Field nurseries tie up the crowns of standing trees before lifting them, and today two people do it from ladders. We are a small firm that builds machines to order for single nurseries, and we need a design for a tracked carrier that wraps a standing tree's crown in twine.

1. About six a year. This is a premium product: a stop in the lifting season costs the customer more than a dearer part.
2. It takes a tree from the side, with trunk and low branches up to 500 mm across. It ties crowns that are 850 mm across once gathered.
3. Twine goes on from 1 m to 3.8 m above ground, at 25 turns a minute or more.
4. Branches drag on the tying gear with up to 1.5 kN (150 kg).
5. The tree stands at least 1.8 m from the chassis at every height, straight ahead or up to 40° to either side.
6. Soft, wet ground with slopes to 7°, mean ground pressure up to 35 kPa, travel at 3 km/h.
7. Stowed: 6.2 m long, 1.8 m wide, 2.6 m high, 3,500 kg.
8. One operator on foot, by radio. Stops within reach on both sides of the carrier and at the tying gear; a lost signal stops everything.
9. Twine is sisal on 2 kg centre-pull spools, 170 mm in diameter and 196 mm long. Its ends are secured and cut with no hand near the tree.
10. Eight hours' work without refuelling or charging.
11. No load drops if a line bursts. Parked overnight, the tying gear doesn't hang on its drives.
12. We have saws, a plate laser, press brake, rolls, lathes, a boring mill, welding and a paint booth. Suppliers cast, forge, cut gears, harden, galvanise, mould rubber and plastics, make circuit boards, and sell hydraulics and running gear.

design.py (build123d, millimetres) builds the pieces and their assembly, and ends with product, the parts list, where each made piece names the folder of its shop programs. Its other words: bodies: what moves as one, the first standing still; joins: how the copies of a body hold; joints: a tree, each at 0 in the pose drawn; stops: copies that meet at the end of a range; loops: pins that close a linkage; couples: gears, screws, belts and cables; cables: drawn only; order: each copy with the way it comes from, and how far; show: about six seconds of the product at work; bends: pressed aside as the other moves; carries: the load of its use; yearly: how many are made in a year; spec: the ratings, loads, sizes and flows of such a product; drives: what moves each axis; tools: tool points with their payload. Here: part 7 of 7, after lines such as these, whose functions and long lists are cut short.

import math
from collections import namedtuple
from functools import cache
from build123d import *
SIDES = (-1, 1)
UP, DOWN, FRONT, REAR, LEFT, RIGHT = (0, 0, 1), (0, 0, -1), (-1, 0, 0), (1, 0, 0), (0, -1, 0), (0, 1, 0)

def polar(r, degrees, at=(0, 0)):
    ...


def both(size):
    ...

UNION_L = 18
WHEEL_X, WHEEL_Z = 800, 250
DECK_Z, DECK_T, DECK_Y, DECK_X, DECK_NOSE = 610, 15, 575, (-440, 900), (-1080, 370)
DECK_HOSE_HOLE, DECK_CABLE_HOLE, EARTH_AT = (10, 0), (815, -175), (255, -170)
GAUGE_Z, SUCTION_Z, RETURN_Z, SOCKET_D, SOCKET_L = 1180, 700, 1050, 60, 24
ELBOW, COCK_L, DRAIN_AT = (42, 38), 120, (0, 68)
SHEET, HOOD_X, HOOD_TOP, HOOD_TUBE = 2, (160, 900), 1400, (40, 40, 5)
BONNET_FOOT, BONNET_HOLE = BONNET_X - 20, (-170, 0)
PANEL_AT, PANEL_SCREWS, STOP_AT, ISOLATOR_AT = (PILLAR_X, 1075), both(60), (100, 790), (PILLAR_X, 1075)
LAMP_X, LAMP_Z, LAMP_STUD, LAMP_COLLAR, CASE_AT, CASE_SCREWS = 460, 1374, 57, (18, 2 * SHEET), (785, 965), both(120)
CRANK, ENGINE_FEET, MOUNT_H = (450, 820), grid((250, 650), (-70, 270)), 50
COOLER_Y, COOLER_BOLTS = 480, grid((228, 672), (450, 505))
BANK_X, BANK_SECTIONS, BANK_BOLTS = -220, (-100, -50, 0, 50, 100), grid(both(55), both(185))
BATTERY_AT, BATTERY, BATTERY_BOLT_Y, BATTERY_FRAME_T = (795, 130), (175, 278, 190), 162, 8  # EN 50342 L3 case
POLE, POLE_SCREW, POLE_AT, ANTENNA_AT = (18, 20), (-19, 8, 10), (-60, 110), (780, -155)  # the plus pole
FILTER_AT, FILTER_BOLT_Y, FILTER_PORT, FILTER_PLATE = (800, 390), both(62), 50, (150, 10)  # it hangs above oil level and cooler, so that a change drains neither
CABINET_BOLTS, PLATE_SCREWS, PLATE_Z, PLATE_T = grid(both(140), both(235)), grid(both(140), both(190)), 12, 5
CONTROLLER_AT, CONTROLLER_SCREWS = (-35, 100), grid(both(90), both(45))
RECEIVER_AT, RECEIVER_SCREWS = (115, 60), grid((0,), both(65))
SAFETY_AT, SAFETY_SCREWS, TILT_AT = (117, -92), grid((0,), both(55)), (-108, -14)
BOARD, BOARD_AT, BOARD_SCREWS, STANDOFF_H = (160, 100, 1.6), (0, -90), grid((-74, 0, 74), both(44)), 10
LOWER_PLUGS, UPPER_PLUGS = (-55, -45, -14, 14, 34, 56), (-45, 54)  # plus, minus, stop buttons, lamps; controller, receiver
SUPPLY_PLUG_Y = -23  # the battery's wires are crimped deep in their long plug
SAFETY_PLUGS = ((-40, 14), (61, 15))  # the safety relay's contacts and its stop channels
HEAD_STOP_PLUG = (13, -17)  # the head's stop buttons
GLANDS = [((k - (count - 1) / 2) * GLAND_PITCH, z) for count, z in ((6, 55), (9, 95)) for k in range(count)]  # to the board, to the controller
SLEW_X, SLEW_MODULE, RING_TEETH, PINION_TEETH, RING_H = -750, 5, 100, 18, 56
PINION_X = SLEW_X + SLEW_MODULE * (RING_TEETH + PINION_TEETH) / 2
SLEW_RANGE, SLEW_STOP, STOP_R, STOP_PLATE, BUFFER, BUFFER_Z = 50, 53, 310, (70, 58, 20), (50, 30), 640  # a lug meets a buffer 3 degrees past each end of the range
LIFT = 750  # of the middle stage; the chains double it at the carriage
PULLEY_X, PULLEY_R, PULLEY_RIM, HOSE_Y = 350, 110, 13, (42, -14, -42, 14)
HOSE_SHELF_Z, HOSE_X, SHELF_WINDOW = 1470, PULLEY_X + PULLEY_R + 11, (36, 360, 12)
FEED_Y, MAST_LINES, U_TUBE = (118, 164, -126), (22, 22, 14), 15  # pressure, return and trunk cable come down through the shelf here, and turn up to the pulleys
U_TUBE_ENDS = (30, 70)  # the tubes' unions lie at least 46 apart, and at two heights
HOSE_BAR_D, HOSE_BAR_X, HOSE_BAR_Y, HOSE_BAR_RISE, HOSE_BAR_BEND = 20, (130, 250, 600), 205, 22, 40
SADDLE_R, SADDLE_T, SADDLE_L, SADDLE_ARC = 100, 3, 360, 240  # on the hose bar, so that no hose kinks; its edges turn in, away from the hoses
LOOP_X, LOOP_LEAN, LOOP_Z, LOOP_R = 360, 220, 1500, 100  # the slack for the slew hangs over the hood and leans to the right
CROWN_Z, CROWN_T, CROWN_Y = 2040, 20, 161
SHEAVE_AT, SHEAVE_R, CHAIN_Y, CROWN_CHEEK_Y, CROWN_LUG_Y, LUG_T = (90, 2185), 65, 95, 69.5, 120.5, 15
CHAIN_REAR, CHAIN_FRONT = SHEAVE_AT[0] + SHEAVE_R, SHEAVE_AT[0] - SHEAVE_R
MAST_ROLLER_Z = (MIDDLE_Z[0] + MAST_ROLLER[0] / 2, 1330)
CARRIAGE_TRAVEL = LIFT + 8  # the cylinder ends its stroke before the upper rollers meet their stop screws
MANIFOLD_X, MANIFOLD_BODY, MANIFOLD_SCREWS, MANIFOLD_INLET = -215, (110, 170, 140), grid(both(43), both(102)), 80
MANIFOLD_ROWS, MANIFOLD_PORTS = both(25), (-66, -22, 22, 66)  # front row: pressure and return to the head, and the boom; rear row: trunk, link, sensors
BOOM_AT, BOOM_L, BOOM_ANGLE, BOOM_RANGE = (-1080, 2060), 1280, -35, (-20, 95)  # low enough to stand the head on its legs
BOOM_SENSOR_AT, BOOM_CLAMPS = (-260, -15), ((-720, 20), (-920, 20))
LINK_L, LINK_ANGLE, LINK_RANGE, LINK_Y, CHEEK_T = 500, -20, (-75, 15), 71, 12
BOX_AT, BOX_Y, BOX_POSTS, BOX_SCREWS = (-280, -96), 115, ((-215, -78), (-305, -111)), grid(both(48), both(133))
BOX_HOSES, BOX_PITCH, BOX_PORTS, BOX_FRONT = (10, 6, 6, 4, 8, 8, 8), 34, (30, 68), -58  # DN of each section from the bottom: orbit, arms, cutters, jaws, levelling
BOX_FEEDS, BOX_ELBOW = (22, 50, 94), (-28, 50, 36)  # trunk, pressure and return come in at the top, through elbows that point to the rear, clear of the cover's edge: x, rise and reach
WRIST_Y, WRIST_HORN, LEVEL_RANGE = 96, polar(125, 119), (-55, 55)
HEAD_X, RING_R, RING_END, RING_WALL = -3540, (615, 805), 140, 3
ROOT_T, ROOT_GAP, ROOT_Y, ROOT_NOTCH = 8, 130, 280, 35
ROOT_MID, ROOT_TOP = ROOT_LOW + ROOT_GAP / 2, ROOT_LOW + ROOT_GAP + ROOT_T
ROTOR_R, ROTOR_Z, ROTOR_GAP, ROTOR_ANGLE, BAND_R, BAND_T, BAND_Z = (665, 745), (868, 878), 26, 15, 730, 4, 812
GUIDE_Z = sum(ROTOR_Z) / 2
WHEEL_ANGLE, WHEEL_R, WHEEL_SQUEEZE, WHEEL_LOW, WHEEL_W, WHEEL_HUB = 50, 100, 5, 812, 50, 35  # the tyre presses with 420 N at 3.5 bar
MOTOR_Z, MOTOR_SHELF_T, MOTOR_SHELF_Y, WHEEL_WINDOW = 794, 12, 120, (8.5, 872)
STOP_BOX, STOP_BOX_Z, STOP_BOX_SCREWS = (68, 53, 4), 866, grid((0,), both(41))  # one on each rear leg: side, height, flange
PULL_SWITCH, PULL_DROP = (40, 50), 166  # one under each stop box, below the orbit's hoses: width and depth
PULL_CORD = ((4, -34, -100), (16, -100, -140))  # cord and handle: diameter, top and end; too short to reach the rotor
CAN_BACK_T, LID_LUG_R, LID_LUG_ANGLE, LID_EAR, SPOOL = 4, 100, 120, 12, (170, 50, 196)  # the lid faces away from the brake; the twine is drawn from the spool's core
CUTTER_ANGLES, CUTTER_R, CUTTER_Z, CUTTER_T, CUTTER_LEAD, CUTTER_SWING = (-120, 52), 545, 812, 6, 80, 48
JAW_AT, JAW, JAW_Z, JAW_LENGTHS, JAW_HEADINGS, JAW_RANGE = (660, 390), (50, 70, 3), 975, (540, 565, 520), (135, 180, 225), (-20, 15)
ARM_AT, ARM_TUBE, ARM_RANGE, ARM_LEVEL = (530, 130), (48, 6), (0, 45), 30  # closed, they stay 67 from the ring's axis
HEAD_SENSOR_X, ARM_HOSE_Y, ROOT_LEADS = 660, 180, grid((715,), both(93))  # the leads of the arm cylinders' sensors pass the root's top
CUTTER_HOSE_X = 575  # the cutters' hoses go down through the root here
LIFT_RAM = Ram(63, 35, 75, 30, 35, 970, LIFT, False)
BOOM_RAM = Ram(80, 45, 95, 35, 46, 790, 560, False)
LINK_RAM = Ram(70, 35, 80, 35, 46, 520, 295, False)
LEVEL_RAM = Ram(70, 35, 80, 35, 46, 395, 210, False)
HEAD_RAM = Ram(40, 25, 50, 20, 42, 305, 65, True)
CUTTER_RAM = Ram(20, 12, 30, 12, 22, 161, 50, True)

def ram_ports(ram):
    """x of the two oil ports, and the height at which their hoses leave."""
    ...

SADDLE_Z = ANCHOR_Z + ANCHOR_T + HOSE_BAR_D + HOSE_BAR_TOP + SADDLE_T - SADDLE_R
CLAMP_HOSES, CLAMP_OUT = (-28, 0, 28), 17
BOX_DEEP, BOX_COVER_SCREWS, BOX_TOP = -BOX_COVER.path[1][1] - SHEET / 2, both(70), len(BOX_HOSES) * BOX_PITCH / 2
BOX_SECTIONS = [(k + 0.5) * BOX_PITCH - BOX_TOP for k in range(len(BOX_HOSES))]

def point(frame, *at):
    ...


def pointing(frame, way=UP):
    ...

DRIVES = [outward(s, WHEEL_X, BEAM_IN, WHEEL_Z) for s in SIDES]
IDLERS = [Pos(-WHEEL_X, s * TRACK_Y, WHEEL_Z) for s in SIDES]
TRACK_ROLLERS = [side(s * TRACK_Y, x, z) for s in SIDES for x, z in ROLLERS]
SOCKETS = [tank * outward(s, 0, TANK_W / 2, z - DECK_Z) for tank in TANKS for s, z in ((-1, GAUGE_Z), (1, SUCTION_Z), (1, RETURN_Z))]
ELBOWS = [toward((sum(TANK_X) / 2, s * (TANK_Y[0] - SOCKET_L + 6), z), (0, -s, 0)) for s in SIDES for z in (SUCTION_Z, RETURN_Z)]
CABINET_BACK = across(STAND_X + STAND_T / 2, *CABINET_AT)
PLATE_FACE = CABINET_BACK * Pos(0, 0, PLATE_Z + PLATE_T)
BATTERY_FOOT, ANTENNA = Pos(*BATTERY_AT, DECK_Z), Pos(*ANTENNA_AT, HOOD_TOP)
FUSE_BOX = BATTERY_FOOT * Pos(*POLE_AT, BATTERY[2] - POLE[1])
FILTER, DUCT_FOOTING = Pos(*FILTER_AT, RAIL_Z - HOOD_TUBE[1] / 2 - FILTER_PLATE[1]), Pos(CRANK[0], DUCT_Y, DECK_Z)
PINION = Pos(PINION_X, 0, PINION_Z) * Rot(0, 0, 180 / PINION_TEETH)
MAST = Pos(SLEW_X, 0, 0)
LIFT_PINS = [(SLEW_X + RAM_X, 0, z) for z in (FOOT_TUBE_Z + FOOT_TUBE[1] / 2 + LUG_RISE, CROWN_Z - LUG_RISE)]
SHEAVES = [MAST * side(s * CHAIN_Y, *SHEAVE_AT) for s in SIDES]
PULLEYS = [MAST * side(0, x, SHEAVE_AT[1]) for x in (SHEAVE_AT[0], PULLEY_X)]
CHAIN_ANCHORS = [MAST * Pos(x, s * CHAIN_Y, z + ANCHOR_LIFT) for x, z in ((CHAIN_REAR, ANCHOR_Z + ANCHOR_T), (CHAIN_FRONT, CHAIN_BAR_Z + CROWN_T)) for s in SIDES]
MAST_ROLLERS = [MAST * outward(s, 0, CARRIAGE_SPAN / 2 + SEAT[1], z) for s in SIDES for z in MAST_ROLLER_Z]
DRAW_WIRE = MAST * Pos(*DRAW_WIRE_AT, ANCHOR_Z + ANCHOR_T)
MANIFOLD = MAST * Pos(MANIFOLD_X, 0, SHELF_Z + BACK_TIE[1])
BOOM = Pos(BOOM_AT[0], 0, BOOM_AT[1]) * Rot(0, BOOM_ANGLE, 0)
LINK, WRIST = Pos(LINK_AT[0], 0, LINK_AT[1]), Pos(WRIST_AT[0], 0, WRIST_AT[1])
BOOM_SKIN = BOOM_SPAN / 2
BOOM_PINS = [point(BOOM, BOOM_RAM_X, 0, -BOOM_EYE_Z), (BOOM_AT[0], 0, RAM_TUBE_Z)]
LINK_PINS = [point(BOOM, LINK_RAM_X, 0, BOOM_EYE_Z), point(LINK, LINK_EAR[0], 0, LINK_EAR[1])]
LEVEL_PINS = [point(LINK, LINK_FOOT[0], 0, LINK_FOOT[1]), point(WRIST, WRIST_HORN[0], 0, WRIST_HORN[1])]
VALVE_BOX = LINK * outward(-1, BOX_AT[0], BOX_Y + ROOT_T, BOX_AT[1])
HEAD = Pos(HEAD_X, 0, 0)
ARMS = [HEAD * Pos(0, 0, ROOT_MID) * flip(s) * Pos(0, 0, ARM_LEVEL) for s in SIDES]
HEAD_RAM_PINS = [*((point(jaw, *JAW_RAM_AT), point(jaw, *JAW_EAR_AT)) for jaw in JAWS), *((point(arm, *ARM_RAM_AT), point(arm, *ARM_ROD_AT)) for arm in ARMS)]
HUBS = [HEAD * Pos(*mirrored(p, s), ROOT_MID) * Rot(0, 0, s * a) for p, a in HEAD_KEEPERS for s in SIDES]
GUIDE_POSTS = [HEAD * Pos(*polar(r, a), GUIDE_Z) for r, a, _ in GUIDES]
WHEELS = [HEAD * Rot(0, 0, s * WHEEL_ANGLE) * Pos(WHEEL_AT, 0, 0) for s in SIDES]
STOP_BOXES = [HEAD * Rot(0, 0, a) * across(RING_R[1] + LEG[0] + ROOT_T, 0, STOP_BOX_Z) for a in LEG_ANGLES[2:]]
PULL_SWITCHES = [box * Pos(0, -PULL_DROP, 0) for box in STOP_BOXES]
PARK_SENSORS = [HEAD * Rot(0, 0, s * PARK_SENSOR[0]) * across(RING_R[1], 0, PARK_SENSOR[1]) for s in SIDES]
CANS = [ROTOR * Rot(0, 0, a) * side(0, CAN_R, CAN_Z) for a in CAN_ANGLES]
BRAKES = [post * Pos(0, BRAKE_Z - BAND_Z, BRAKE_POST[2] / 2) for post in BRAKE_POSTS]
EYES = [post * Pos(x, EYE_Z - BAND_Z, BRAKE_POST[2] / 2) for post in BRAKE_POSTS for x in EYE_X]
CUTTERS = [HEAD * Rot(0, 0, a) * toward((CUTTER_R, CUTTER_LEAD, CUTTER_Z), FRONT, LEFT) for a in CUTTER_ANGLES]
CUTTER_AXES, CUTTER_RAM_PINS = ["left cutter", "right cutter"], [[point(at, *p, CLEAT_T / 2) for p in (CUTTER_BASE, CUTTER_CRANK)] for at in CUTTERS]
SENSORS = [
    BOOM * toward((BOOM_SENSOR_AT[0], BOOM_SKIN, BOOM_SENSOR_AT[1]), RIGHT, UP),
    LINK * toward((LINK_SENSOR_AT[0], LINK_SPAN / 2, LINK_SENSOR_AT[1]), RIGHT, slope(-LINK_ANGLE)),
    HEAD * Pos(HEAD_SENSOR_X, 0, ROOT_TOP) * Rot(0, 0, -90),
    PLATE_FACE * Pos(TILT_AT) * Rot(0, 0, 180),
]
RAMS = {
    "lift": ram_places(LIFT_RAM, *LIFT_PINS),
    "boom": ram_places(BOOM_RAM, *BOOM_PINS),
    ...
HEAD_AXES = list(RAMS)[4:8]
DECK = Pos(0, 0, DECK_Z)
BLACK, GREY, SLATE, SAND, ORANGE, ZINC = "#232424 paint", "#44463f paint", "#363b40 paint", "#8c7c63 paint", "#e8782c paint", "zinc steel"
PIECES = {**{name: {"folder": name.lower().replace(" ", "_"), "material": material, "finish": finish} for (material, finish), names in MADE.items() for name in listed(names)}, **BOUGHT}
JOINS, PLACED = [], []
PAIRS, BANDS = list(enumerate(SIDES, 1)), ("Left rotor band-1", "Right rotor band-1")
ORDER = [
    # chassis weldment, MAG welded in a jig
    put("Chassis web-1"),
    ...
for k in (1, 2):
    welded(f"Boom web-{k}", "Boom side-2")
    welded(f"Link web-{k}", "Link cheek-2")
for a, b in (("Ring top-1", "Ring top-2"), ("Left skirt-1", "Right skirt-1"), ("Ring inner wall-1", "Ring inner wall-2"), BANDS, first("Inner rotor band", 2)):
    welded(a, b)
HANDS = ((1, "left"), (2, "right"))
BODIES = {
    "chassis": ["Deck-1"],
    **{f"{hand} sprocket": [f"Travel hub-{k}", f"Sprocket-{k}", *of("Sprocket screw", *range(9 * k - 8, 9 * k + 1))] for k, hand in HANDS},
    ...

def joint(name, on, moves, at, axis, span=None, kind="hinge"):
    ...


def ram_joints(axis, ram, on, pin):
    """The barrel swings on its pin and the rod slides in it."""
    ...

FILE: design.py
JOINTS = [
    *(joint(f"{hand} track", "chassis", f"{hand} sprocket", DRIVES[k - 1], LEFT) for k, hand in HANDS),
    *(joint(f"{hand} idler", "chassis", f"{hand} idler", IDLERS[k - 1], LEFT) for k, hand in HANDS),  # its yoke also slides against the recoil spring
    *(joint(f"track roller {n}", "chassis", f"track roller {n}", at, LEFT) for n, at in enumerate(TRACK_ROLLERS, 1)),
    joint("slew", "chassis", "mast", MAST * DECK, UP, both(SLEW_RANGE)),
    joint("slew pinion", "chassis", "slew pinion", PINION, UP),
    joint("lift", "mast", "middle stage", LIFT_PINS[1], UP, (0, LIFT), "slide"),
    joint("carriage", "middle stage", "carriage", (SLEW_X, 0, MAST_ROLLER_Z[1]), UP, (0, CARRIAGE_TRAVEL), "slide"),
    *(joint(f"mast roller {k}", "carriage", f"mast roller {k}", at, RIGHT) for k, at in enumerate(MAST_ROLLERS, 1)),
    *(joint(f"{hand} sheave", "middle stage", f"{hand} sheave", SHEAVES[k - 1], RIGHT) for k, hand in HANDS),
    *(joint(f"hose pulley {k}", "middle stage", f"hose pulley {k}", at, RIGHT) for k, at in enumerate(PULLEYS, 1)),
    joint("boom", "carriage", "boom", BOOM, RIGHT, BOOM_RANGE),
    joint("link", "boom", "outer link", LINK, RIGHT, LINK_RANGE),
    joint("level", "outer link", "head", WRIST, RIGHT, LEVEL_RANGE),
    *ram_joints("boom", BOOM_RAM, "boom", RIGHT),
    *ram_joints("link", LINK_RAM, "boom", RIGHT),
    *ram_joints("level", LEVEL_RAM, "outer link", RIGHT),
    *(joint(axis, "head", axis, hub, (0, 0, s), span) for axis, hub, s, span in zip(HEAD_AXES, HUBS, 2 * SIDES, (JAW_RANGE, JAW_RANGE, ARM_RANGE, ARM_RANGE))),
    *(one for axis in HEAD_AXES for one in ram_joints(axis, HEAD_RAM, "head", UP)),
    *(joint(axis, "head", axis, at, pointing(at, DOWN), (0, CUTTER_SWING)) for axis, at in zip(CUTTER_AXES, CUTTERS)),
    *(one for axis, at in zip(CUTTER_AXES, CUTTERS) for one in ram_joints(axis, CUTTER_RAM, "head", pointing(at))),
    joint("orbit", "head", "rotor", HEAD * Pos(0, 0, GUIDE_Z), UP),
    *(joint(f"{hand} drive wheel", "head", f"{hand} drive wheel", WHEELS[k - 1] * Pos(0, 0, WHEEL_LOW), UP) for k, hand in HANDS),
    *(joint(f"guide roller {k}", "head", f"guide roller {k}", at, UP) for k, at in enumerate(GUIDE_POSTS, 1)),
]
LOOPS = [
    {"between": ["boom rod", "carriage"], "at": BOOM_PINS[1], "axis": RIGHT},
    {"between": ["link rod", "outer link"], "at": LINK_PINS[1], "axis": RIGHT},
    {"between": ["level rod", "head"], "at": LEVEL_PINS[1], "axis": RIGHT},
    *({"between": [f"{axis} rod", axis], "at": ends[1], "axis": UP} for axis, ends in zip(HEAD_AXES, HEAD_RAM_PINS)),
    *({"between": [f"{axis} rod", axis], "at": ends[1], "axis": pointing(at)} for axis, ends, at in zip(CUTTER_AXES, CUTTER_RAM_PINS, CUTTERS)),
]
COUPLES = [
    *({"follows": f"{hand} idler", "drive": f"{hand} track", "between": [f"Idler wheel-{k}", f"Sprocket-{k}"], "belt": f"Rubber track-{k}"} for k, hand in HANDS),
    {"follows": "slew pinion", "drive": "slew", "ratio": -RING_TEETH / PINION_TEETH, "between": ["Slew pinion-1", "Slewing gear-1"]},
    {"follows": "carriage", "drive": "lift", "ratio": 1, "cable": True},  # two leaf chains: 1500 mm in all
    *({"follows": f"{hand} drive wheel", "drive": "orbit", "between": [f"Drive wheel tyre-{k}", BANDS[k - 1]], "friction": True} for k, hand in HANDS),
]


def drive(name, fixed, moving, rated, peak, speed, brake=True):
    return {"joint": name, "by": [fixed, moving], "rated": rated, "peak": peak, "speed": speed, "brake": brake}


# A cylinder's peak is its force at full pressure on the shortest lever of its range, and 0.9 of that is rated. Its "brake" is its pair of load-holding valves
DRIVEN = [
    *(drive(f"{hand} track", f"Travel motor-{k}", f"Travel hub-{k}", 2400, 2700, 280) for k, hand in HANDS),  # 3.4 km/h on the small displacement
    drive("slew", "Slew motor-1", "Slew motor shaft-1", 3000, 3300, 15),
    drive("lift", "Lift cylinder barrel-1", "Lift cylinder rod-1", 50000, 56000, 150),  # the carriage gets half the force at 300 mm/s
    drive("boom", "Boom cylinder barrel-1", "Boom cylinder rod-1", 13000, 14400, 15),
    drive("link", "Link cylinder barrel-1", "Link cylinder rod-1", 6600, 7300, 20),
    drive("level", "Level cylinder barrel-1", "Level cylinder rod-1", 3200, 3550, 20),
    *(drive(axis, f"Head cylinder barrel-{k}", f"Head cylinder rod-{k}", 900, 1000, 20) for k, axis in enumerate(HEAD_AXES, 1)),
    *(drive(axis, f"Cutter cylinder barrel-{k}", f"Cutter cylinder rod-{k}", 90, 100, 120) for k, axis in enumerate(CUTTER_AXES, 1)),  # shutting at 60 bar: 2 kN at the throat
    drive("orbit", "Orbit motor-1", "Orbit motor shaft-1", 200, 220, 180, False),  # what one tyre grips; the second motor runs in series with this one, and bridges the rotor's gap
]

# ================================================================ hoses, chains and cables
def run(d, *way, bend=6, finish="black rubber"):
    """A hose or cable along corners (x, y, z) or (x, y, z, radius), rounded to bend diameters where there is room. A body's name holds for the corners after it."""
    corners, radii, owners = [], [], []
    for item in way:
        if isinstance(item, str):
            body = item
        else:
            corners.append(Vector(item[:3]))
            radii.append((*item, bend * d)[3])
            owners.append(body)
    legs = [b - a for a, b in zip(corners, corners[1:])]
    want = [0, *(r * math.tan(math.radians(a.get_angle(b)) / 2) for a, b, r in zip(legs, legs[1:], radii[1:])), 0]
    room = [min(1, leg.length / (want[k] + want[k + 1] + 1e-9)) for k, leg in enumerate(legs)]
    cut = [0, *(w * min(room[k], room[k + 1]) for k, w in enumerate(want[1:-1])), 0]
    through = []
    for k, leg in enumerate(legs):
        along = leg.normalized()
        ends = [(owners[k], corners[k] + along * cut[k]), (owners[k + 1], corners[k + 1] - along * cut[k + 1])]
        if (ends[1][1] - ends[0][1]).length < 1:
            ends = [ends[k > 0]]
        through += [[owner, [round(v, 1) for v in at], [round(v, 3) for v in along]] for owner, at in ends]
    return {"d": d, "finish": finish, "through": through}


def on(frame, *corners):
    return [point(frame, *at) for at in corners]


def to_port(axis, ram, k, *corners):
    """The last corners before port block k of a cylinder, 0 at its base; they are given from that block, in the barrel's axes."""
    *places, height = ram_ports(ram)
    return on(RAMS[axis][0] * Pos(places[k], 0, height), *corners)


def from_bank(k, y, top):
    """Up from the rear (0) or front (1) port of the valve bank's section at y."""
    x = BANK_X + (28, -28)[k]
    return ["chassis", (x, y, DECK_Z + 142), (x, y, top)]


def below_deck(k, y, low):
    """From the valve bank in an arch down through the deck."""
    x, top = DECK_HOSE_HOLE[0] + (-12, 20)[k], (850, 895)[k]
    return [*from_bank(k, y, top), (x, y, top), (x, y, low)]


def from_gland(k, low):
    """From the relay board's terminals or the controller's plug down through gland k of the cabinet."""
    x, z = GLANDS[k]
    if z < GLANDS[-1][1]:
        start = [(LOWER_PLUGS[k], BOARD_AT[1] + (SUPPLY_PLUG_Y if k < 2 else -BOARD[1] / 2), TERMINAL_Z), (LOWER_PLUGS[k], -160, TERMINAL_Z), (x, -200, z)]
    else:
        start = [(CONTROLLER_AT[0] + 0.38 * x, y, 44) for y in (CONTROLLER_AT[1] - 78, -5)] + [(CONTROLLER_AT[0] + 0.6 * x, -80, z), (x, -190, z)]
    return ["chassis", *on(CABINET_BACK, *start), (*point(CABINET_BACK, x, 0, z)[:2], low)]


def over_bar(d, y, *coil):
    """From the bonnet in a loop, which leaves slack for the slew, and over the saddle."""
    x, r, rise = SLEW_X + HOSE_BAR_X[2], SADDLE_R + d / 2 + 0.5, BONNET_HOLE[0] + 40
    loop = [(back, y, z) for back, z in coil] or [(LOOP_X, y + LOOP_LEAN, LOOP_Z, LOOP_R)]
    return [(rise, y, 1200), (rise, y, 1465), *loop, "mast", (x + r, y, SADDLE_Z - 90), (x + r, y, SADDLE_Z + r, r), (x - r, y, SADDLE_Z + r, r), (x - r, y, SADDLE_Z - 120)]


def at_shelf(y, *heights):
    return [(SLEW_X + HOSE_X, y, HOSE_SHELF_Z + z) for z in heights]


def under_shelf(lane):
    """Down through the hose shelf and up again."""
    r = abs(FEED_Y[lane] - HOSE_Y[lane]) / 2
    return [(*at_shelf(y, -15 - r)[0], r) for y in (FEED_Y[lane], HOSE_Y[lane])]


def over_pulleys(lane):
    """Over both pulleys and down to the manifold."""
    y, r = HOSE_Y[lane], PULLEY_R + MAST_LINES[lane] / 2
    rear, front, top = SLEW_X + PULLEY_X + r, SLEW_X + SHEAVE_AT[0] - r, SHEAVE_AT[1] + r
    inlet = point(MANIFOLD, MANIFOLD_BODY[0] / 2 + UNION_L * (lane < 2), y, MANIFOLD_INLET)
    return ["middle stage", (rear, y, top, r), (front, y, top, r), "carriage", (front, y, inlet[2], r), inlet]


def to_boom(row, port):
    """From a port of the manifold up the carriage and through the boom's cover."""
    x, y, z = MANIFOLD_ROWS[row], ((-38, -13, 13, 38), (-38, -13, 9, 30))[row][port], (100, 135)[row]
    top, rise = MANIFOLD_BODY[2] + UNION_L * (row == 0 or port in (1, 2)), -868 + 25 * row
    carriage = [*on(MANIFOLD, (x, MANIFOLD_PORTS[port], top), (x, MANIFOLD_PORTS[port], 225)), (rise, y, 1450), (rise, y, 1930 + z), (-985, y, 2090 + z)]
    return ["carriage", *carriage, "boom", *on(BOOM, (25, y, z), (-425, y, z))]


def along_boom(row, port, s, lane):
    """On through the clamps on side s."""
    z, high, out = (100, 135)[row], BOOM_CLAMPS[0][1] + CLAMP_HOSES[lane], s * (BOOM_SKIN + CLAMP_OUT)
    return [*to_boom(row, port), *on(BOOM, (-535, out + s * (30 - 9 * lane + 25 * row), 112 if port in (1, 2) else 68), (-655, out, high), (BOOM_CLAMPS[1][0] - 175 + 22 * lane, out, high))]


def from_block(section, k, x):
    """Forward to x from port k of a section of the head valve block."""
    start = point(VALVE_BOX, BOX_FRONT - UNION_L, BOX_SECTIONS[section], BOX_PORTS[k])
    return ["outer link", start, (x, *start[1:])]


def to_block(lane):
    """From the boom's last clamp in an arch over the link's pivot to the head valve block: trunk, pressure, return. Each has 140 or more to spare with the link fully folded."""
    (x, rise, reach), z = BOX_ELBOW, BOX_FEEDS[lane]
    rear, front = on(LINK, (60 + 18 * lane, -98 - 25 * lane, 315 + 22 * lane), (-85 - 5 * lane, -125 - 32 * lane, 305 + 22 * lane))
    return [rear, "outer link", front, *on(VALVE_BOX, (x + reach + 125, BOX_TOP + rise, z), (x + reach, BOX_TOP + rise, z))]


def travel_hose(s, k):
    x, y, low, z = WHEEL_X + (25, -25)[k], s * (60, 130)[k], (450, 490)[k], (265, 235)[k]
    return run(17, *below_deck(k, s * 100, low), (620, y, low), (x, y, z), (x, s * 340, z))


def boom_hose(k):
    """In a loop under the boom's tip, clear of the ear."""
    loop = on(BOOM, (-1120 - 30 * k, BOOM_SKIN + CLAMP_OUT, BOOM_CLAMPS[0][1] + CLAMP_HOSES[k]), (-1230 - 10 * k, 150 - 70 * k, -240 - 15 * k))
    rear, front = ((0, -170, 0), (0, -14, 0)), ((-565, -62, 22), (-400, -62, -25), (-200, -50, -15), (-90, 0, 0), (-14, 0, 0))
    return run(20, *along_boom(0, 3 - k, 1, k)[:-1], *loop, "boom barrel", *to_port("boom", BOOM_RAM, k, *(rear, front)[k]))


def link_hose(k):
    """It stays on the boom, as the barrel does, and arches over the barrel's pin."""
    arch = on(BOOM, (-515, (9, -22)[k], 255))
    ports = (((-100, 0, 5), (-14, 0, 0)), ((-320, 32, 15), (-110, 0, 0), (-14, 0, 0)))[k]
    return run(14, *to_boom(1, 2 - k), *arch, "link barrel", *to_port("link", LINK_RAM, k, *ports), bend=5)


def level_hose(k):
    y, x = BLOCK_LANES[k], -2585 - 10 * k
    return run(14, *from_block(6, k, x), (x, y, 1490 + 10 * k), "level barrel", *to_port("level", LEVEL_RAM, 1 - k, (0, 0, 120 - 20 * k), (0, 0, 13)), bend=10)


def jaw_hose(n, k):
    hand, y = ("left", "right")[n], BLOCK_LANES[k]
    x, across_, z = to_port(f"{hand} jaw", HEAD_RAM, k, (0, 0, 0))[0]
    arch = [(-2680 - 5 * n, y, 1395 - 42 * n), "head", (-2790 - 18 * k - 22 * (1 - n), y + 70 * n, 1290 - 35 * n), (-2795 - 30 * k - 20 * (1 - n), y + 120 * n, 1110 + 18 * k)]
    return run(14, *from_block(5 - n, k, -2590 - 20 * n), *arch, f"{hand} jaw barrel", (x - 50, 1.14 * across_, 1125 + 22 * k), (x - 30, 1.08 * across_, z + 60), (x, across_, z + 14), bend=10)


def to_cutter(n, k):
    """From the T-piece under the root, along the ring's inner wall, to port k of a cutter's cylinder."""
    s, z, (corner, port) = SIDES[n], 896 + 10 * k, to_port(CUTTER_AXES[n], CUTTER_RAM, k, (0, -48, 0), (0, -14, 0))
    end = math.degrees(math.atan2(corner[1], corner[0] - HEAD_X))
    wall = [point(HEAD, *polar(RING_R[0] - 6, s * a), z) for a in range(10, int(abs(end)) - 5, 10)]
    return [point(HEAD, CUTTER_HOSE_X - 10 + 12 * k, 0, z), *wall, f"{CUTTER_AXES[n]} barrel", (*corner[:2], z), port]


def cutter_hose(k):
    x, y = CUTTER_HOSE_X - 10 + 12 * k, BLOCK_LANES[k]
    arch = [(-2680, y, 1315), "head", (-2762, y + 20, 1235), (-2765, -135 - 15 * k, 1105 + 10 * k), *on(HEAD, (x, -20 - 12 * k, ROOT_TOP + 75 - 12 * k), (x, -20 - 12 * k, 896 + 10 * k))]
    return run(8, *from_block(3, k, -2590), *arch, *to_cutter(1, k), bend=6)


def under_wrist(section, k, across_):
    """From the head valve block in a loop, which leaves slack for the levelling; the loops of the three lowest sections lie inside each other."""
    y, n = BLOCK_LANES[k], 2 - section
    loop = [(-2630 + 30 * n, y, 1020 - 12 * n), (-2510 + 30 * n, y, 890 - 12 * n), (-2515 + 30 * n, y, 690 - 30 * n), "head", (-2620, y + across_, 690 - 30 * n)]
    return [*from_block(section, k, -2630 + 30 * n), *loop]


def arm_hose(n, k):
    hand, lane = ("left", "right")[n], ARM_HOSE_Y + 28 * k
    root = on(ARMS[n], (900 + 22 * n * k, lane, 110 * (1 - 2 * n)), (900 + 22 * n * k, lane, 0), (785 - 22 * k, lane, 0))
    return run(12, *under_wrist(2 - n, k, 100 * n), *root, *to_port(f"{hand} arm", HEAD_RAM, k, (0, 0, (36, 60)[k]), (0, 0, 13)), bend=12)


def to_motor(s, k):
    """Round the ring's skirt to port k of the orbit motor on side s."""
    turn = lambda r, degrees, z: point(HEAD, *polar(r, s * degrees), z)
    y, z = s * (-18, 18)[k], MOTOR_Z - 70
    return [turn(880, 20, 785 + 30 * k), turn(905 + 20 * k, 38, 775 + 30 * k), *on(WHEELS[s > 0], (170 + 20 * k, y, z), (54, y, z))]


def orbit_hose(k):
    return run(17, *under_wrist(0, 1 - k, (-50, 190)[k]), *to_motor(SIDES[k], 0), bend=9)


def cylinder_lead(axis):
    """From a head cylinder's position sensor to the T-piece on the head's angle sensor."""
    x, y, z = point(RAMS[axis][0], 70 if "arm" in axis else 100, 0, 0)
    return run(5, f"{axis} barrel", (x, y, z + HEAD_RAM.tube / 2), "head", (x, y, ROOT_TOP + 30), *on(SENSORS[2], (-math.copysign(40, y), 50, 20), (0, 45, 13)))


def to_wrist(s, k):
    """Lead k from side s of the ring, in a loop under the wrist, into the head valve block."""
    y, x, low = -114 + 4 * s - 17 * k, -6 + 4 * s - 17 * k, 765 - 6 * s - 24 * k
    return [(-2625 - 15 * k, s * 270, 880 - 30 * k), *[(-2690 + 14 * k, 60, 755)] * (s > 0), (-2590, y, low), "outer link", (-2430 + x, y, low), *on(VALVE_BOX, (x, -230, 20), (x, -BOX_TOP, 20))]


def twine(k):
    """From the spool's core through both eyelets of the brake. It runs between the discs and is drawn round their rims"""
    can, brake, (last, inlet) = CANS[k], BRAKES[k], EYES[2 * k : 2 * k + 2]
    way = [*on(can, (0, -SPOOL[1] / 2, 40), (0, 0, 85), (0, 0, 125)), *on(inlet, (12, 0, -34), (0, 0, -24), (0, 0, 10)), *on(brake, (22, -14, 3), (22, 22, 3), (-22, 22, 3), (-22, -14, 3))]
    return run(3, "rotor", *way, *on(last, (0, 0, 10), (0, 0, -45), (0, -90, -60)), bend=3, finish="#c8b07c plastic")


BLOCK_LANES = [-BOX_Y - ROOT_T - z for z in BOX_PORTS]
END_Y, BANK_TOP, TERMINAL_Z = 146, DECK_Z + 130, PLATE_Z + PLATE_T + STANDOFF_H + 6
TANK_PORTS = [point(at, reach, 0, ELBOW[1]) for at, reach in zip(ELBOWS, 2 * (COCK_L, ELBOW[0]))]
PORT_Y, RETURN_ELBOW = TANK_PORTS[2][1], point(ELBOWS[1], 0, 0, ELBOW[1])

# Oil runs from the tank through pump (66 l/min at 180 bar), valve bank, cooler and return filter. The bank's sections work the left track, the lift, the slew,
# the supply to the mast and the right track. The manifold on the carriage works boom and link. The block on the outer link works, from the top, the levelling, the two
# jaws, both cutters, the two gathering arms and the two orbit motors in series. Every cylinder holds its load by valves, and the travel and slew
# brakes close by spring when their oil is cut. Leakage of pump and travel motors drains to the tank past the filter. Pressure hoses are compact ones (ISO 11237 R17,
# 210 bar), which bend to 90 in DN12 (22 outside), 65 in DN10 (17), 55 in DN8 (14), 50 in DN6 (12) and 35 in DN4 (8); a tighter turn at a port is a swept steel fitting.
HOSES = [
    run(42, "chassis", TANK_PORTS[0], (130, -PORT_Y, 700), (270, -300, 790), (394, -300, 790)),  # suction, DN32: 1.4 m/s
    run(22, "chassis", (394, -370, 850), (150, -370, 850), (-20, -200, 900), (BANK_X, -END_Y, 900), (BANK_X, -END_Y, BANK_TOP)),  # pressure
    run(12, "chassis", (420, -350, 912), (150, -350, 912), (-20, -205, 945), (BANK_X - 40, -END_Y, 945), (BANK_X - 40, -END_Y, BANK_TOP)),  # load signal
    run(26, "chassis", (BANK_X, END_Y, BANK_TOP), (BANK_X, END_Y, 890), (30, 215, 890), (130, COOLER_Y, 790), (250, COOLER_Y, 790)),  # to the cooler
    run(26, "chassis", (650, 490, 680), (FILTER_AT[0], 490, 680), (FILTER_AT[0], 545, 1000), *on(FILTER, (0, 155, -FILTER_PORT), (0, 45, -FILTER_PORT)), bend=4),  # to the filter
    run(26, "chassis", *on(FILTER, (0, -45, -FILTER_PORT), (0, -155, -FILTER_PORT), (0, -155, -300)), (FILTER_AT[0], 395, 900), (FILTER_AT[0], 395, 660), (90, 395, 660), (90, 120, 1050), (60, -PORT_Y, 1050), TANK_PORTS[1], bend=4),  # to the tank
    run(14, "chassis", (CRANK[0], -265, 895), (CRANK[0], -265, 1150), (100, -PORT_Y, 1150), (RETURN_ELBOW[0], -PORT_Y, 1150), (RETURN_ELBOW[0], -PORT_Y, RETURN_Z + 16.5), bend=4),  # pump's case drain
    run(12, "chassis", (BANK_X, -168, 720), (BANK_X, -212, 720), (BANK_X, -212, 830), (BANK_X, -PORT_Y, 930), (BANK_X, -PORT_Y, RETURN_Z - 16.5), bend=3.3),  # drain gallery of the bank
    run(12, "chassis", TANK_PORTS[2], (150, PORT_Y, 700), (205, 160, 630), (597, 160, 630), (597, 120, 780), (597, 120, 860)),  # fuel
    run(10, "chassis", (610, 40, 900), (690, 40, 900), (690, 40, 630), (175, 40, 630), (175, 170, 800), (130, PORT_Y, 1050), TANK_PORTS[3]),  # fuel return
    *(run(32, "chassis", (x, y, z), (x, COOLER_Y - 40, z)) for x, y, z in ((CRANK[0], 310, 1172), (CRANK[0] + 60, 330, 720))),  # coolant
    *(travel_hose(s, k) for s in SIDES for k in (0, 1)),
    *(run(12, "chassis", (BANK_X + 40, s * END_Y, BANK_TOP), (BANK_X + 40, s * END_Y, 805), (DECK_HOSE_HOLE[0], s * END_Y, 805), (DECK_HOSE_HOLE[0], s * END_Y, 540), (640, s * 200, 560), (WHEEL_X - 25, s * 200, 280), (WHEEL_X - 25, s * 340, 280)) for s in SIDES),  # case drains
    *(run(17, *below_deck(k, 0, z), (PINION_X + 64, 0, z)) for k, z in enumerate((536, 514))),  # slew
    run(17, *from_bank(0, -50, 1000), *over_bar(17, -80), (-262, -80, 1680), (-420, -20, 1530), *to_port("lift", LIFT_RAM, 0, (0, 0, 140), (0, 0, 13)), bend=8),  # lift
    run(17, *from_bank(1, -50, 1030), *over_bar(17, -102), (-262, -102, 1690), (-400, -30, 1690), *to_port("lift", LIFT_RAM, 1, (0, 0, 150), (0, 0, 13))),
    *(run(22, *from_bank(k, 50, 960), *over_bar(22, FEED_Y[k]), *at_shelf(FEED_Y[k], 150, U_TUBE_ENDS[k])) for k in (0, 1)),  # pressure and return to the mast
    *(run(U_TUBE, "mast", *at_shelf(FEED_Y[k], U_TUBE_ENDS[k]), *under_shelf(k), *at_shelf(HOSE_Y[k], U_TUBE_ENDS[k]), finish=ZINC) for k in (0, 1)),  # steel tube 15 x 1.5
    *(run(22, "mast", *at_shelf(HOSE_Y[k], U_TUBE_ENDS[k]), *over_pulleys(k)) for k in (0, 1)),  # and on to the carriage
    *(run(22, *along_boom(0, lane - 1, -1, lane), *to_block(lane), bend=4.3) for lane in (1, 2)),  # and on to the outer link
    *(hose(k) for hose in (boom_hose, link_hose, level_hose, cutter_hose, orbit_hose) for k in (0, 1)),
    *(hose(n, k) for hose in (jaw_hose, arm_hose) for n in (0, 1) for k in (0, 1)),
    *(run(8, "head", *to_cutter(0, k), bend=12) for k in (0, 1)),  # the two cutters work together
    run(17, "head", *to_motor(-1, 1)[::-1], point(HEAD, 880, 0, 815), *to_motor(1, 1)),  # from one orbit motor to the other
]

# Rails, all 12 V from the 70 Ah battery; they leave the fuse box on its plus pole, and return by the engine block and the isolator in the minus lead:
#   starter, 170 A while cranking, 35 mm2, fuse 250 A; from its stud, the engine's start and glow relays, 30 A each on 4 mm2, fuse 40 A; alternator, 40 A on 10 mm2, fuse 60 A
#   relay board, 16 A on 6 mm2 through one keyed 50 A plug, fuse 30 A, with fuses for: logic (controller, receiver, safety relay, panel, sensors; 3 A), engine (fuel solenoid and the
#   coils of the start and glow relays; 3 A), lamps (2 A, switched by the board's relay), bank valves and mast valves (7.5 A each, for four coils of 1.4 A at once).
# Stop: two channels run from the safety relay through the receiver, the carrier's two stop buttons and, by four cores of the trunk, the head's two with their pull-cord switches. Its three contacts carry the
#   engine rail and the two valve rails, so a stop or a lost signal stops the diesel and drops every spool, and the brakes close. It watches its own contacts, and closes them again
#   only on the panel's reset key. Orbit and cutters run only while the radio's key is held; the orbit's closed spool and crossover relief stop the rotor in 0.2 s.
# Controller, by cable: valve bank (10 coils and the unloading valve), engine (fuel solenoid, start and glow relays, coolant temperature, oil pressure), panel, filter switch and oil
#   temperature, chassis tilt sensor, draw-wire sensor (lift), absolute slew encoder, both travel pulse sensors, and the trunk (mast valve rail, logic rail and CAN) to the boom
#   manifold and the head valve block, which drive their own coils. The boom's angle and pressure sensors plug into the manifold; the link's and the head's angle sensors, the position
#   sensors of jaws and arms and the two park sensors plug into the head valve block. The fan is belted to the engine; over 105 C of coolant or 85 C of oil the diesel is stopped.
# Against tipping, the controller works out the load on the ring from the boom's pressures, and the tipping load from tilt, lift and angles. It stops lifting, reaching, slewing and
#   travel at half of that. At full lift and reach, facing downhill, this is 2.4 kN on the level, 2 kN at 3 degrees, 1.8 kN at 5 and 1.55 kN at 7; with the lift down it is 1.8 kN
#   at 7. On more than 7 degrees it only lowers, draws in and creeps. The tracks have full speed only with the lift down and the ring under 2 m and unloaded; otherwise they creep
#   at 0.4 km/h, on ramps, and with the lift up on more than 3 degrees they stay locked.
STARTER, MINUS = (CRANK[0] - 145, 60, CRANK[1] + 70), point(BATTERY_FOOT, POLE_AT[0], -POLE_AT[1], BATTERY[2])
FUSED = on(FUSE_BOX, *((x, y, POLE[1] + 16) for x, y in ((-25, 0), (-25, -60), (30, -60))))
WIRES = [
    run(12, "chassis", FUSED[0], (660, FUSED[0][1], FUSED[0][2]), (660, 355, 685), (215, 355, 685), (200, 250, 800), (STARTER[0], 170, STARTER[2]), STARTER, finish="red rubber", bend=4),  # starter
    run(7, "chassis", FUSED[1], (680, FUSED[1][1], FUSED[1][2]), (694, 250, 760), (698, 335, 630), (175, 335, 630), (175, 215, 1030), (215, 120, 1030), (290, 120, 1030), (290, 190, 1030), finish="red rubber"),  # alternator
    run(12, "chassis", MINUS, (*MINUS[:2], 880), (725, 330, 880), (690, 362, 640), (20, 362, 640), (10, 420, 900), (60, 420, 1075), (60, 505, 1075), bend=4),  # battery to isolator
    run(12, "chassis", (60, 520, 1064), (60, 520, 960), (150, 300, 960), (215, -100, 900), (240, -100, 800), (327, -100, 800)),  # isolator to engine block
    run(7, "chassis", (*EARTH_AT, DECK_Z + 7), (*EARTH_AT, 715), (295, -85, 715), (295, -85, DECK_Z + MOUNT_H + 12)),  # earth strap
    run(7, *from_gland(0, 715), (870, -350, 715), (870, -50, 715), (870, -50, FUSED[2][2]), (870, FUSED[2][1], FUSED[2][2]), FUSED[2], finish="red rubber", bend=4),  # supply
    run(7, *from_gland(1, 685), (560, -318, 685), (300, -225, 700), (235, -150, 770), (270, -70, 800), (327, -70, 800)),
    run(6, *from_gland(2, 638), (600, -286, 638), (100, -440, 630), (100, -440, STOP_AT[1]), (100, -498, STOP_AT[1])),  # stop buttons
    run(6, *from_gland(3, 640), (600, -254, 640), (195, -254, 640), (190, -60, 690), (180, 420, 690), (100, 440, STOP_AT[1]), (100, 498, STOP_AT[1])),
    *(run(5, *from_gland(4 + k, 720 - 15 * k), (690, -222 + 32 * k, 720 - 15 * k), (690, -222 + 32 * k, 1335), *[(x, y, 1335) for x, y in ((690, -90), (865, -90), (865, 485)) if k], (LAMP_X, s * 470, 1335), (LAMP_X, s * 485, LAMP_Z), (LAMP_X, s * (DECK_Y + SHEET - LAMP_STUD), LAMP_Z)) for k, s in enumerate(SIDES)),  # lamps
    run(8, *from_gland(6, 690), (760, -365, 672), (600, -365, 672), (PANEL_AT[0], -470, 700), (PANEL_AT[0], -470, PANEL_AT[1]), (PANEL_AT[0], -523, PANEL_AT[1])),  # panel
    run(14, *from_gland(7, 650), (600, -345, 650), (150, -275, 650), (-40, -215, 650), (BANK_X + 30, -215, 655), (BANK_X + 30, -168, 655), bend=3.3),  # valve bank

    run(14, *from_gland(8, 668), (600, -320, 668), (250, -330, 660), (110, -330, 780), (80, -190, 980), *over_bar(14, FEED_Y[2]), *at_shelf(FEED_Y[2], 150), *under_shelf(2), *at_shelf(HOSE_Y[2], 25), *over_pulleys(2), bend=4),  # trunk
    run(7, *from_gland(9, 655), (600, -302, 655), (260, -300, 690), (130, -300, 800), (110, -200, 1090), *over_bar(7, -150, (115, 1430), (115, 1530), (5, 1530), (5, 1445), (150, 1440)), (-400, -140, 1850), (-440, -140, 1950), point(DRAW_WIRE, 24, 0, 35), bend=7),  # draw-wire sensor, with a spare coil
    run(12, *from_gland(10, 700), (660, -270, 700), (660, -100, 930), (590, -60, 930), (590, -20, 930), bend=3.5),  # engine
    run(5, *from_gland(11, 640), (850, -120, 640), (890, -60, 640), (890, FILTER_AT[1], 655), *on(FILTER, (90, 0, -FILTER_PORT), (45, 0, -FILTER_PORT))),  # filter switch and oil temperature
    run(6, *from_gland(12, 575), (0, -40, 575), (-150, -40, 380), (PINION_X + 80, 0, 369), (PINION_X + 22, 0, 369)),  # slew encoder
    *(run(6, *from_gland(13 + k, 400), (WHEEL_X + 60, s * 260, 330), (WHEEL_X + 45, s * 280, 220), (WHEEL_X + 45, s * 340, 220)) for k, s in enumerate(SIDES)),  # travel pulse sensors
    run(8, "chassis", *on(CABINET_BACK, (UPPER_PLUGS[0], -40, TERMINAL_Z), (UPPER_PLUGS[0], 22, TERMINAL_Z))),  # board to controller
    run(6, "chassis", *on(CABINET_BACK, (UPPER_PLUGS[1], -40, TERMINAL_Z), (UPPER_PLUGS[1], -22, TERMINAL_Z), (62, 30, 40), (87, 45, 40))),  # board to receiver
    *(run(d, "chassis", *on(PLATE_FACE, (BOARD_AT[0] + x, BOARD_AT[1] + y, 24), (BOARD_AT[0] + x, BOARD_AT[1] + y, z), (SAFETY_AT[0] - 23, BOARD_AT[1] + y - 15, z)), bend=3) for d, z, (x, y) in zip((9, 6), (62, 50), SAFETY_PLUGS)),  # board to safety relay
    run(4, "chassis", *on(PLATE_FACE, (SAFETY_AT[0] - 23, SAFETY_AT[1] + 38, 40), (40, -30, 40), (15, 0, 30), (15, CONTROLLER_AT[1] - 78, 30))),  # reset key and feedback
    run(5, "chassis", *on(SENSORS[3], (0, 38, 13), (0, 60, 13), (35, 60, 50), (35, -10, 50), (-20, -20, 32), (-20, -36, 32)), bend=3.5),  # chassis tilt
    run(6, "chassis", *on(PLATE_FACE * Pos(BOARD_AT), (*HEAD_STOP_PLUG, 24), (*HEAD_STOP_PLUG, 58), (GLANDS[8][0], -80, 58), (GLANDS[8][0], -100, 78), (GLANDS[8][0], -128, 78)), bend=3),  # the head's stop channels are cores of the trunk
    run(5, "chassis", STARTER, (STARTER[0], 90, STARTER[2]), (STARTER[0], 90, CRANK[1] + 150), (STARTER[0], -40, CRANK[1] + 150), finish="red rubber"),  # starter's stud to the start and glow relays
    run(6, "chassis", *on(CABINET_BACK, (43, 90, 40), (87, 90, 40))),  # controller to receiver
    run(5, "chassis", *on(CABINET_BACK, (RECEIVER_AT[0], RECEIVER_AT[1] + 54, 45), (RECEIVER_AT[0], 150, 45), (RECEIVER_AT[0], 190, 60)), point(ANTENNA, 0, 0, -16)),  # antenna
    run(14, *along_boom(1, 0, -1, 0), *to_block(0), bend=7),  # trunk to the head valve block
    run(6, *to_boom(1, 3)[:-1], *on(BOOM, (-455, 30, 135), (-455, 30, 178), (-150, 10, 178), (-190, 25, 270), (-370, 45, 315), (-410, 60, 230), (-300, 95, 165)), *on(SENSORS[0], (0, 120, 13), (0, 38, 13)), bend=14),  # boom angle, with a spare coil
    run(6, "boom", *on(SENSORS[0], (0, 38, 13), (0, 90, 13)), *on(BOOM, (-180, 75, -110), (-420, 75, -130)), "boom barrel", *to_port("boom", BOOM_RAM, 1, (0, -70, 0), (0, -14, 0)), bend=10),  # boom pressures
    *(cylinder_lead(axis) for axis in HEAD_AXES),
    run(6, "outer link", *on(SENSORS[1], (0, 38, 13), (0, 100, 13)), *on(LINK, (-200, 90, -170), (-230, -40, -260)), *on(VALVE_BOX, (4, -185, 45), (4, -BOX_TOP, 45))),  # link angle
    run(6, "head", *on(SENSORS[2], (0, 38, 13), (0, 75, 13)), (-2770, -235, 1210), "outer link", (-2660, -230, 1400), *on(VALVE_BOX, (-110, 225, 104), (-52, 190, 104), (-52, BOX_TOP, 104)), bend=14),  # head level
    *(run(5, "head", *on(at, (0, 0, 38), (0, 0, 120)), *on(box, (0, 50, 70)), *to_wrist(s, 0), bend=20) for s, at, box in zip(SIDES, PARK_SENSORS, STOP_BOXES)),  # park sensors
    *(run(6, "head", *on(box, (-s * STOP_BOX[0] / 2, 0, 26), (-s * 90, 0, 26)), *to_wrist(s, 1), bend=17) for s, box in zip(SIDES, STOP_BOXES)),  # the head's stop buttons
    *(run(5, "head", *on(box, (0, -STOP_BOX[0] / 2, 42), (0, STOP_BOX[0] / 2 - PULL_DROP, 42))) for box in STOP_BOXES),  # pull-cord switches, each in series with its button
]
CHAIN_TOP = SHEAVE_AT[1] + SHEAVE_R
CABLES = [
    *(run(15, "mast", point(CHAIN_ANCHORS[k], 0, 0, 48), "middle stage", *((SLEW_X + x, s * CHAIN_Y, CHAIN_TOP) for x in (CHAIN_REAR, CHAIN_FRONT)), "carriage", point(CHAIN_ANCHORS[2 + k], 0, 0, 48), finish="blackened steel") for k, s in enumerate(SIDES)),  # leaf chains LH1044, 66 kN each, drawn round
    run(1, "mast", point(DRAW_WIRE, -12, 0, 74), "middle stage", (*point(DRAW_WIRE, -12, 0, 0)[:2], CROWN_Z), finish="stainless steel"),  # draw wire
    *(twine(k) for k in (0, 1)),
    *(run(d, "head", *on(at, (0, top, PULL_SWITCH[1] / 2), (0, end, PULL_SWITCH[1] / 2)), finish="red plastic") for at in PULL_SWITCHES for d, top, end in PULL_CORD),  # pull cords with their handles
    *HOSES,
    *WIRES,
]
PARKED = 180 - ROTOR_ANGLE  # the rotor's gap lies at the frame's mouth
product = {
    "name": "Tracked tree-tying carrier with mast, boom and twine ring",
    "yearly": 6,
    "pieces": PIECES,
    "bodies": BODIES,
    "joins": JOINS,
    "joints": JOINTS,
    "loops": LOOPS,
    "couples": COUPLES,
    "stops": [
        {"joint": "carriage", "at": 0, "between": ["Mast roller-1", "Stage foot-1"]},
        {"joint": "carriage", "at": CARRIAGE_TRAVEL, "between": ["Mast roller-2", "Stop screw-1"]},
    ],
    "drives": DRIVEN,
    "bends": [[f"Twine cleat-{k}", f"Cutter lever-{k}"] for k in (1, 2)],
    "tools": [{"on": "Root floor-1", "at": [HEAD_X, 0, JAW_Z], "payload_kg": 150}],  # 1.5 kN of branch drag
    "carries": [{"on": ["Jaw middle tube-1", "Jaw middle tube-2", "Gathering arm-1", "Gathering arm-2"], "newtons": 1500}],
    "cables": CABLES,
    "order": ORDER,
    "show": [
        {"move": {"slew": 20, "boom": 25, "link": -15, "level": -10, "left jaw": -20, "right jaw": -20, "orbit": PARKED}, "seconds": 0.9},
        {"move": {"slew": 0, "left track": 120, "right track": 120}, "seconds": 0.7},
        {"move": {"left jaw": 14, "right jaw": 14, "left arm": 45, "right arm": 45}, "seconds": 0.6},
        {"move": {"lift": 50, "orbit": PARKED + 2 * 360}, "seconds": 0.8, "steady": True},  # two close turns bind the held ends to the tree
        *({"move": dict.fromkeys(CUTTER_AXES, swing), "seconds": 0.2} for swing in (CUTTER_SWING, 0)),  # the cutters let them go
        {"move": {"lift": LIFT, "orbit": PARKED + 6 * 360}, "seconds": 1.7, "steady": True},
        {"move": {"lift": LIFT - 60, "orbit": PARKED + 8 * 360 - 90}, "seconds": 0.8, "steady": True},  # back down in close turns, in which each twine binds the other
        {"move": dict.fromkeys(CUTTER_AXES, CUTTER_SWING), "seconds": 0.2},
        {"move": {"orbit": PARKED + 8 * 360}, "seconds": 0.3},  # the twines run into the throats
        {"move": dict.fromkeys(CUTTER_AXES, 0), "seconds": 0.2},  # grip and cut
        {"move": {"left jaw": -20, "right jaw": -20, "left arm": 0, "right arm": 0}, "seconds": 0.5},
    ],
    "spec": {"grams": 3260000, "volts": 12, "flows": [{"of": "oil", "bar": 0.1, "in": point(SOCKETS[2], 0, 0, -3), "out": point(SOCKETS[1], 0, 0, -3), "bore": 24}]},
}
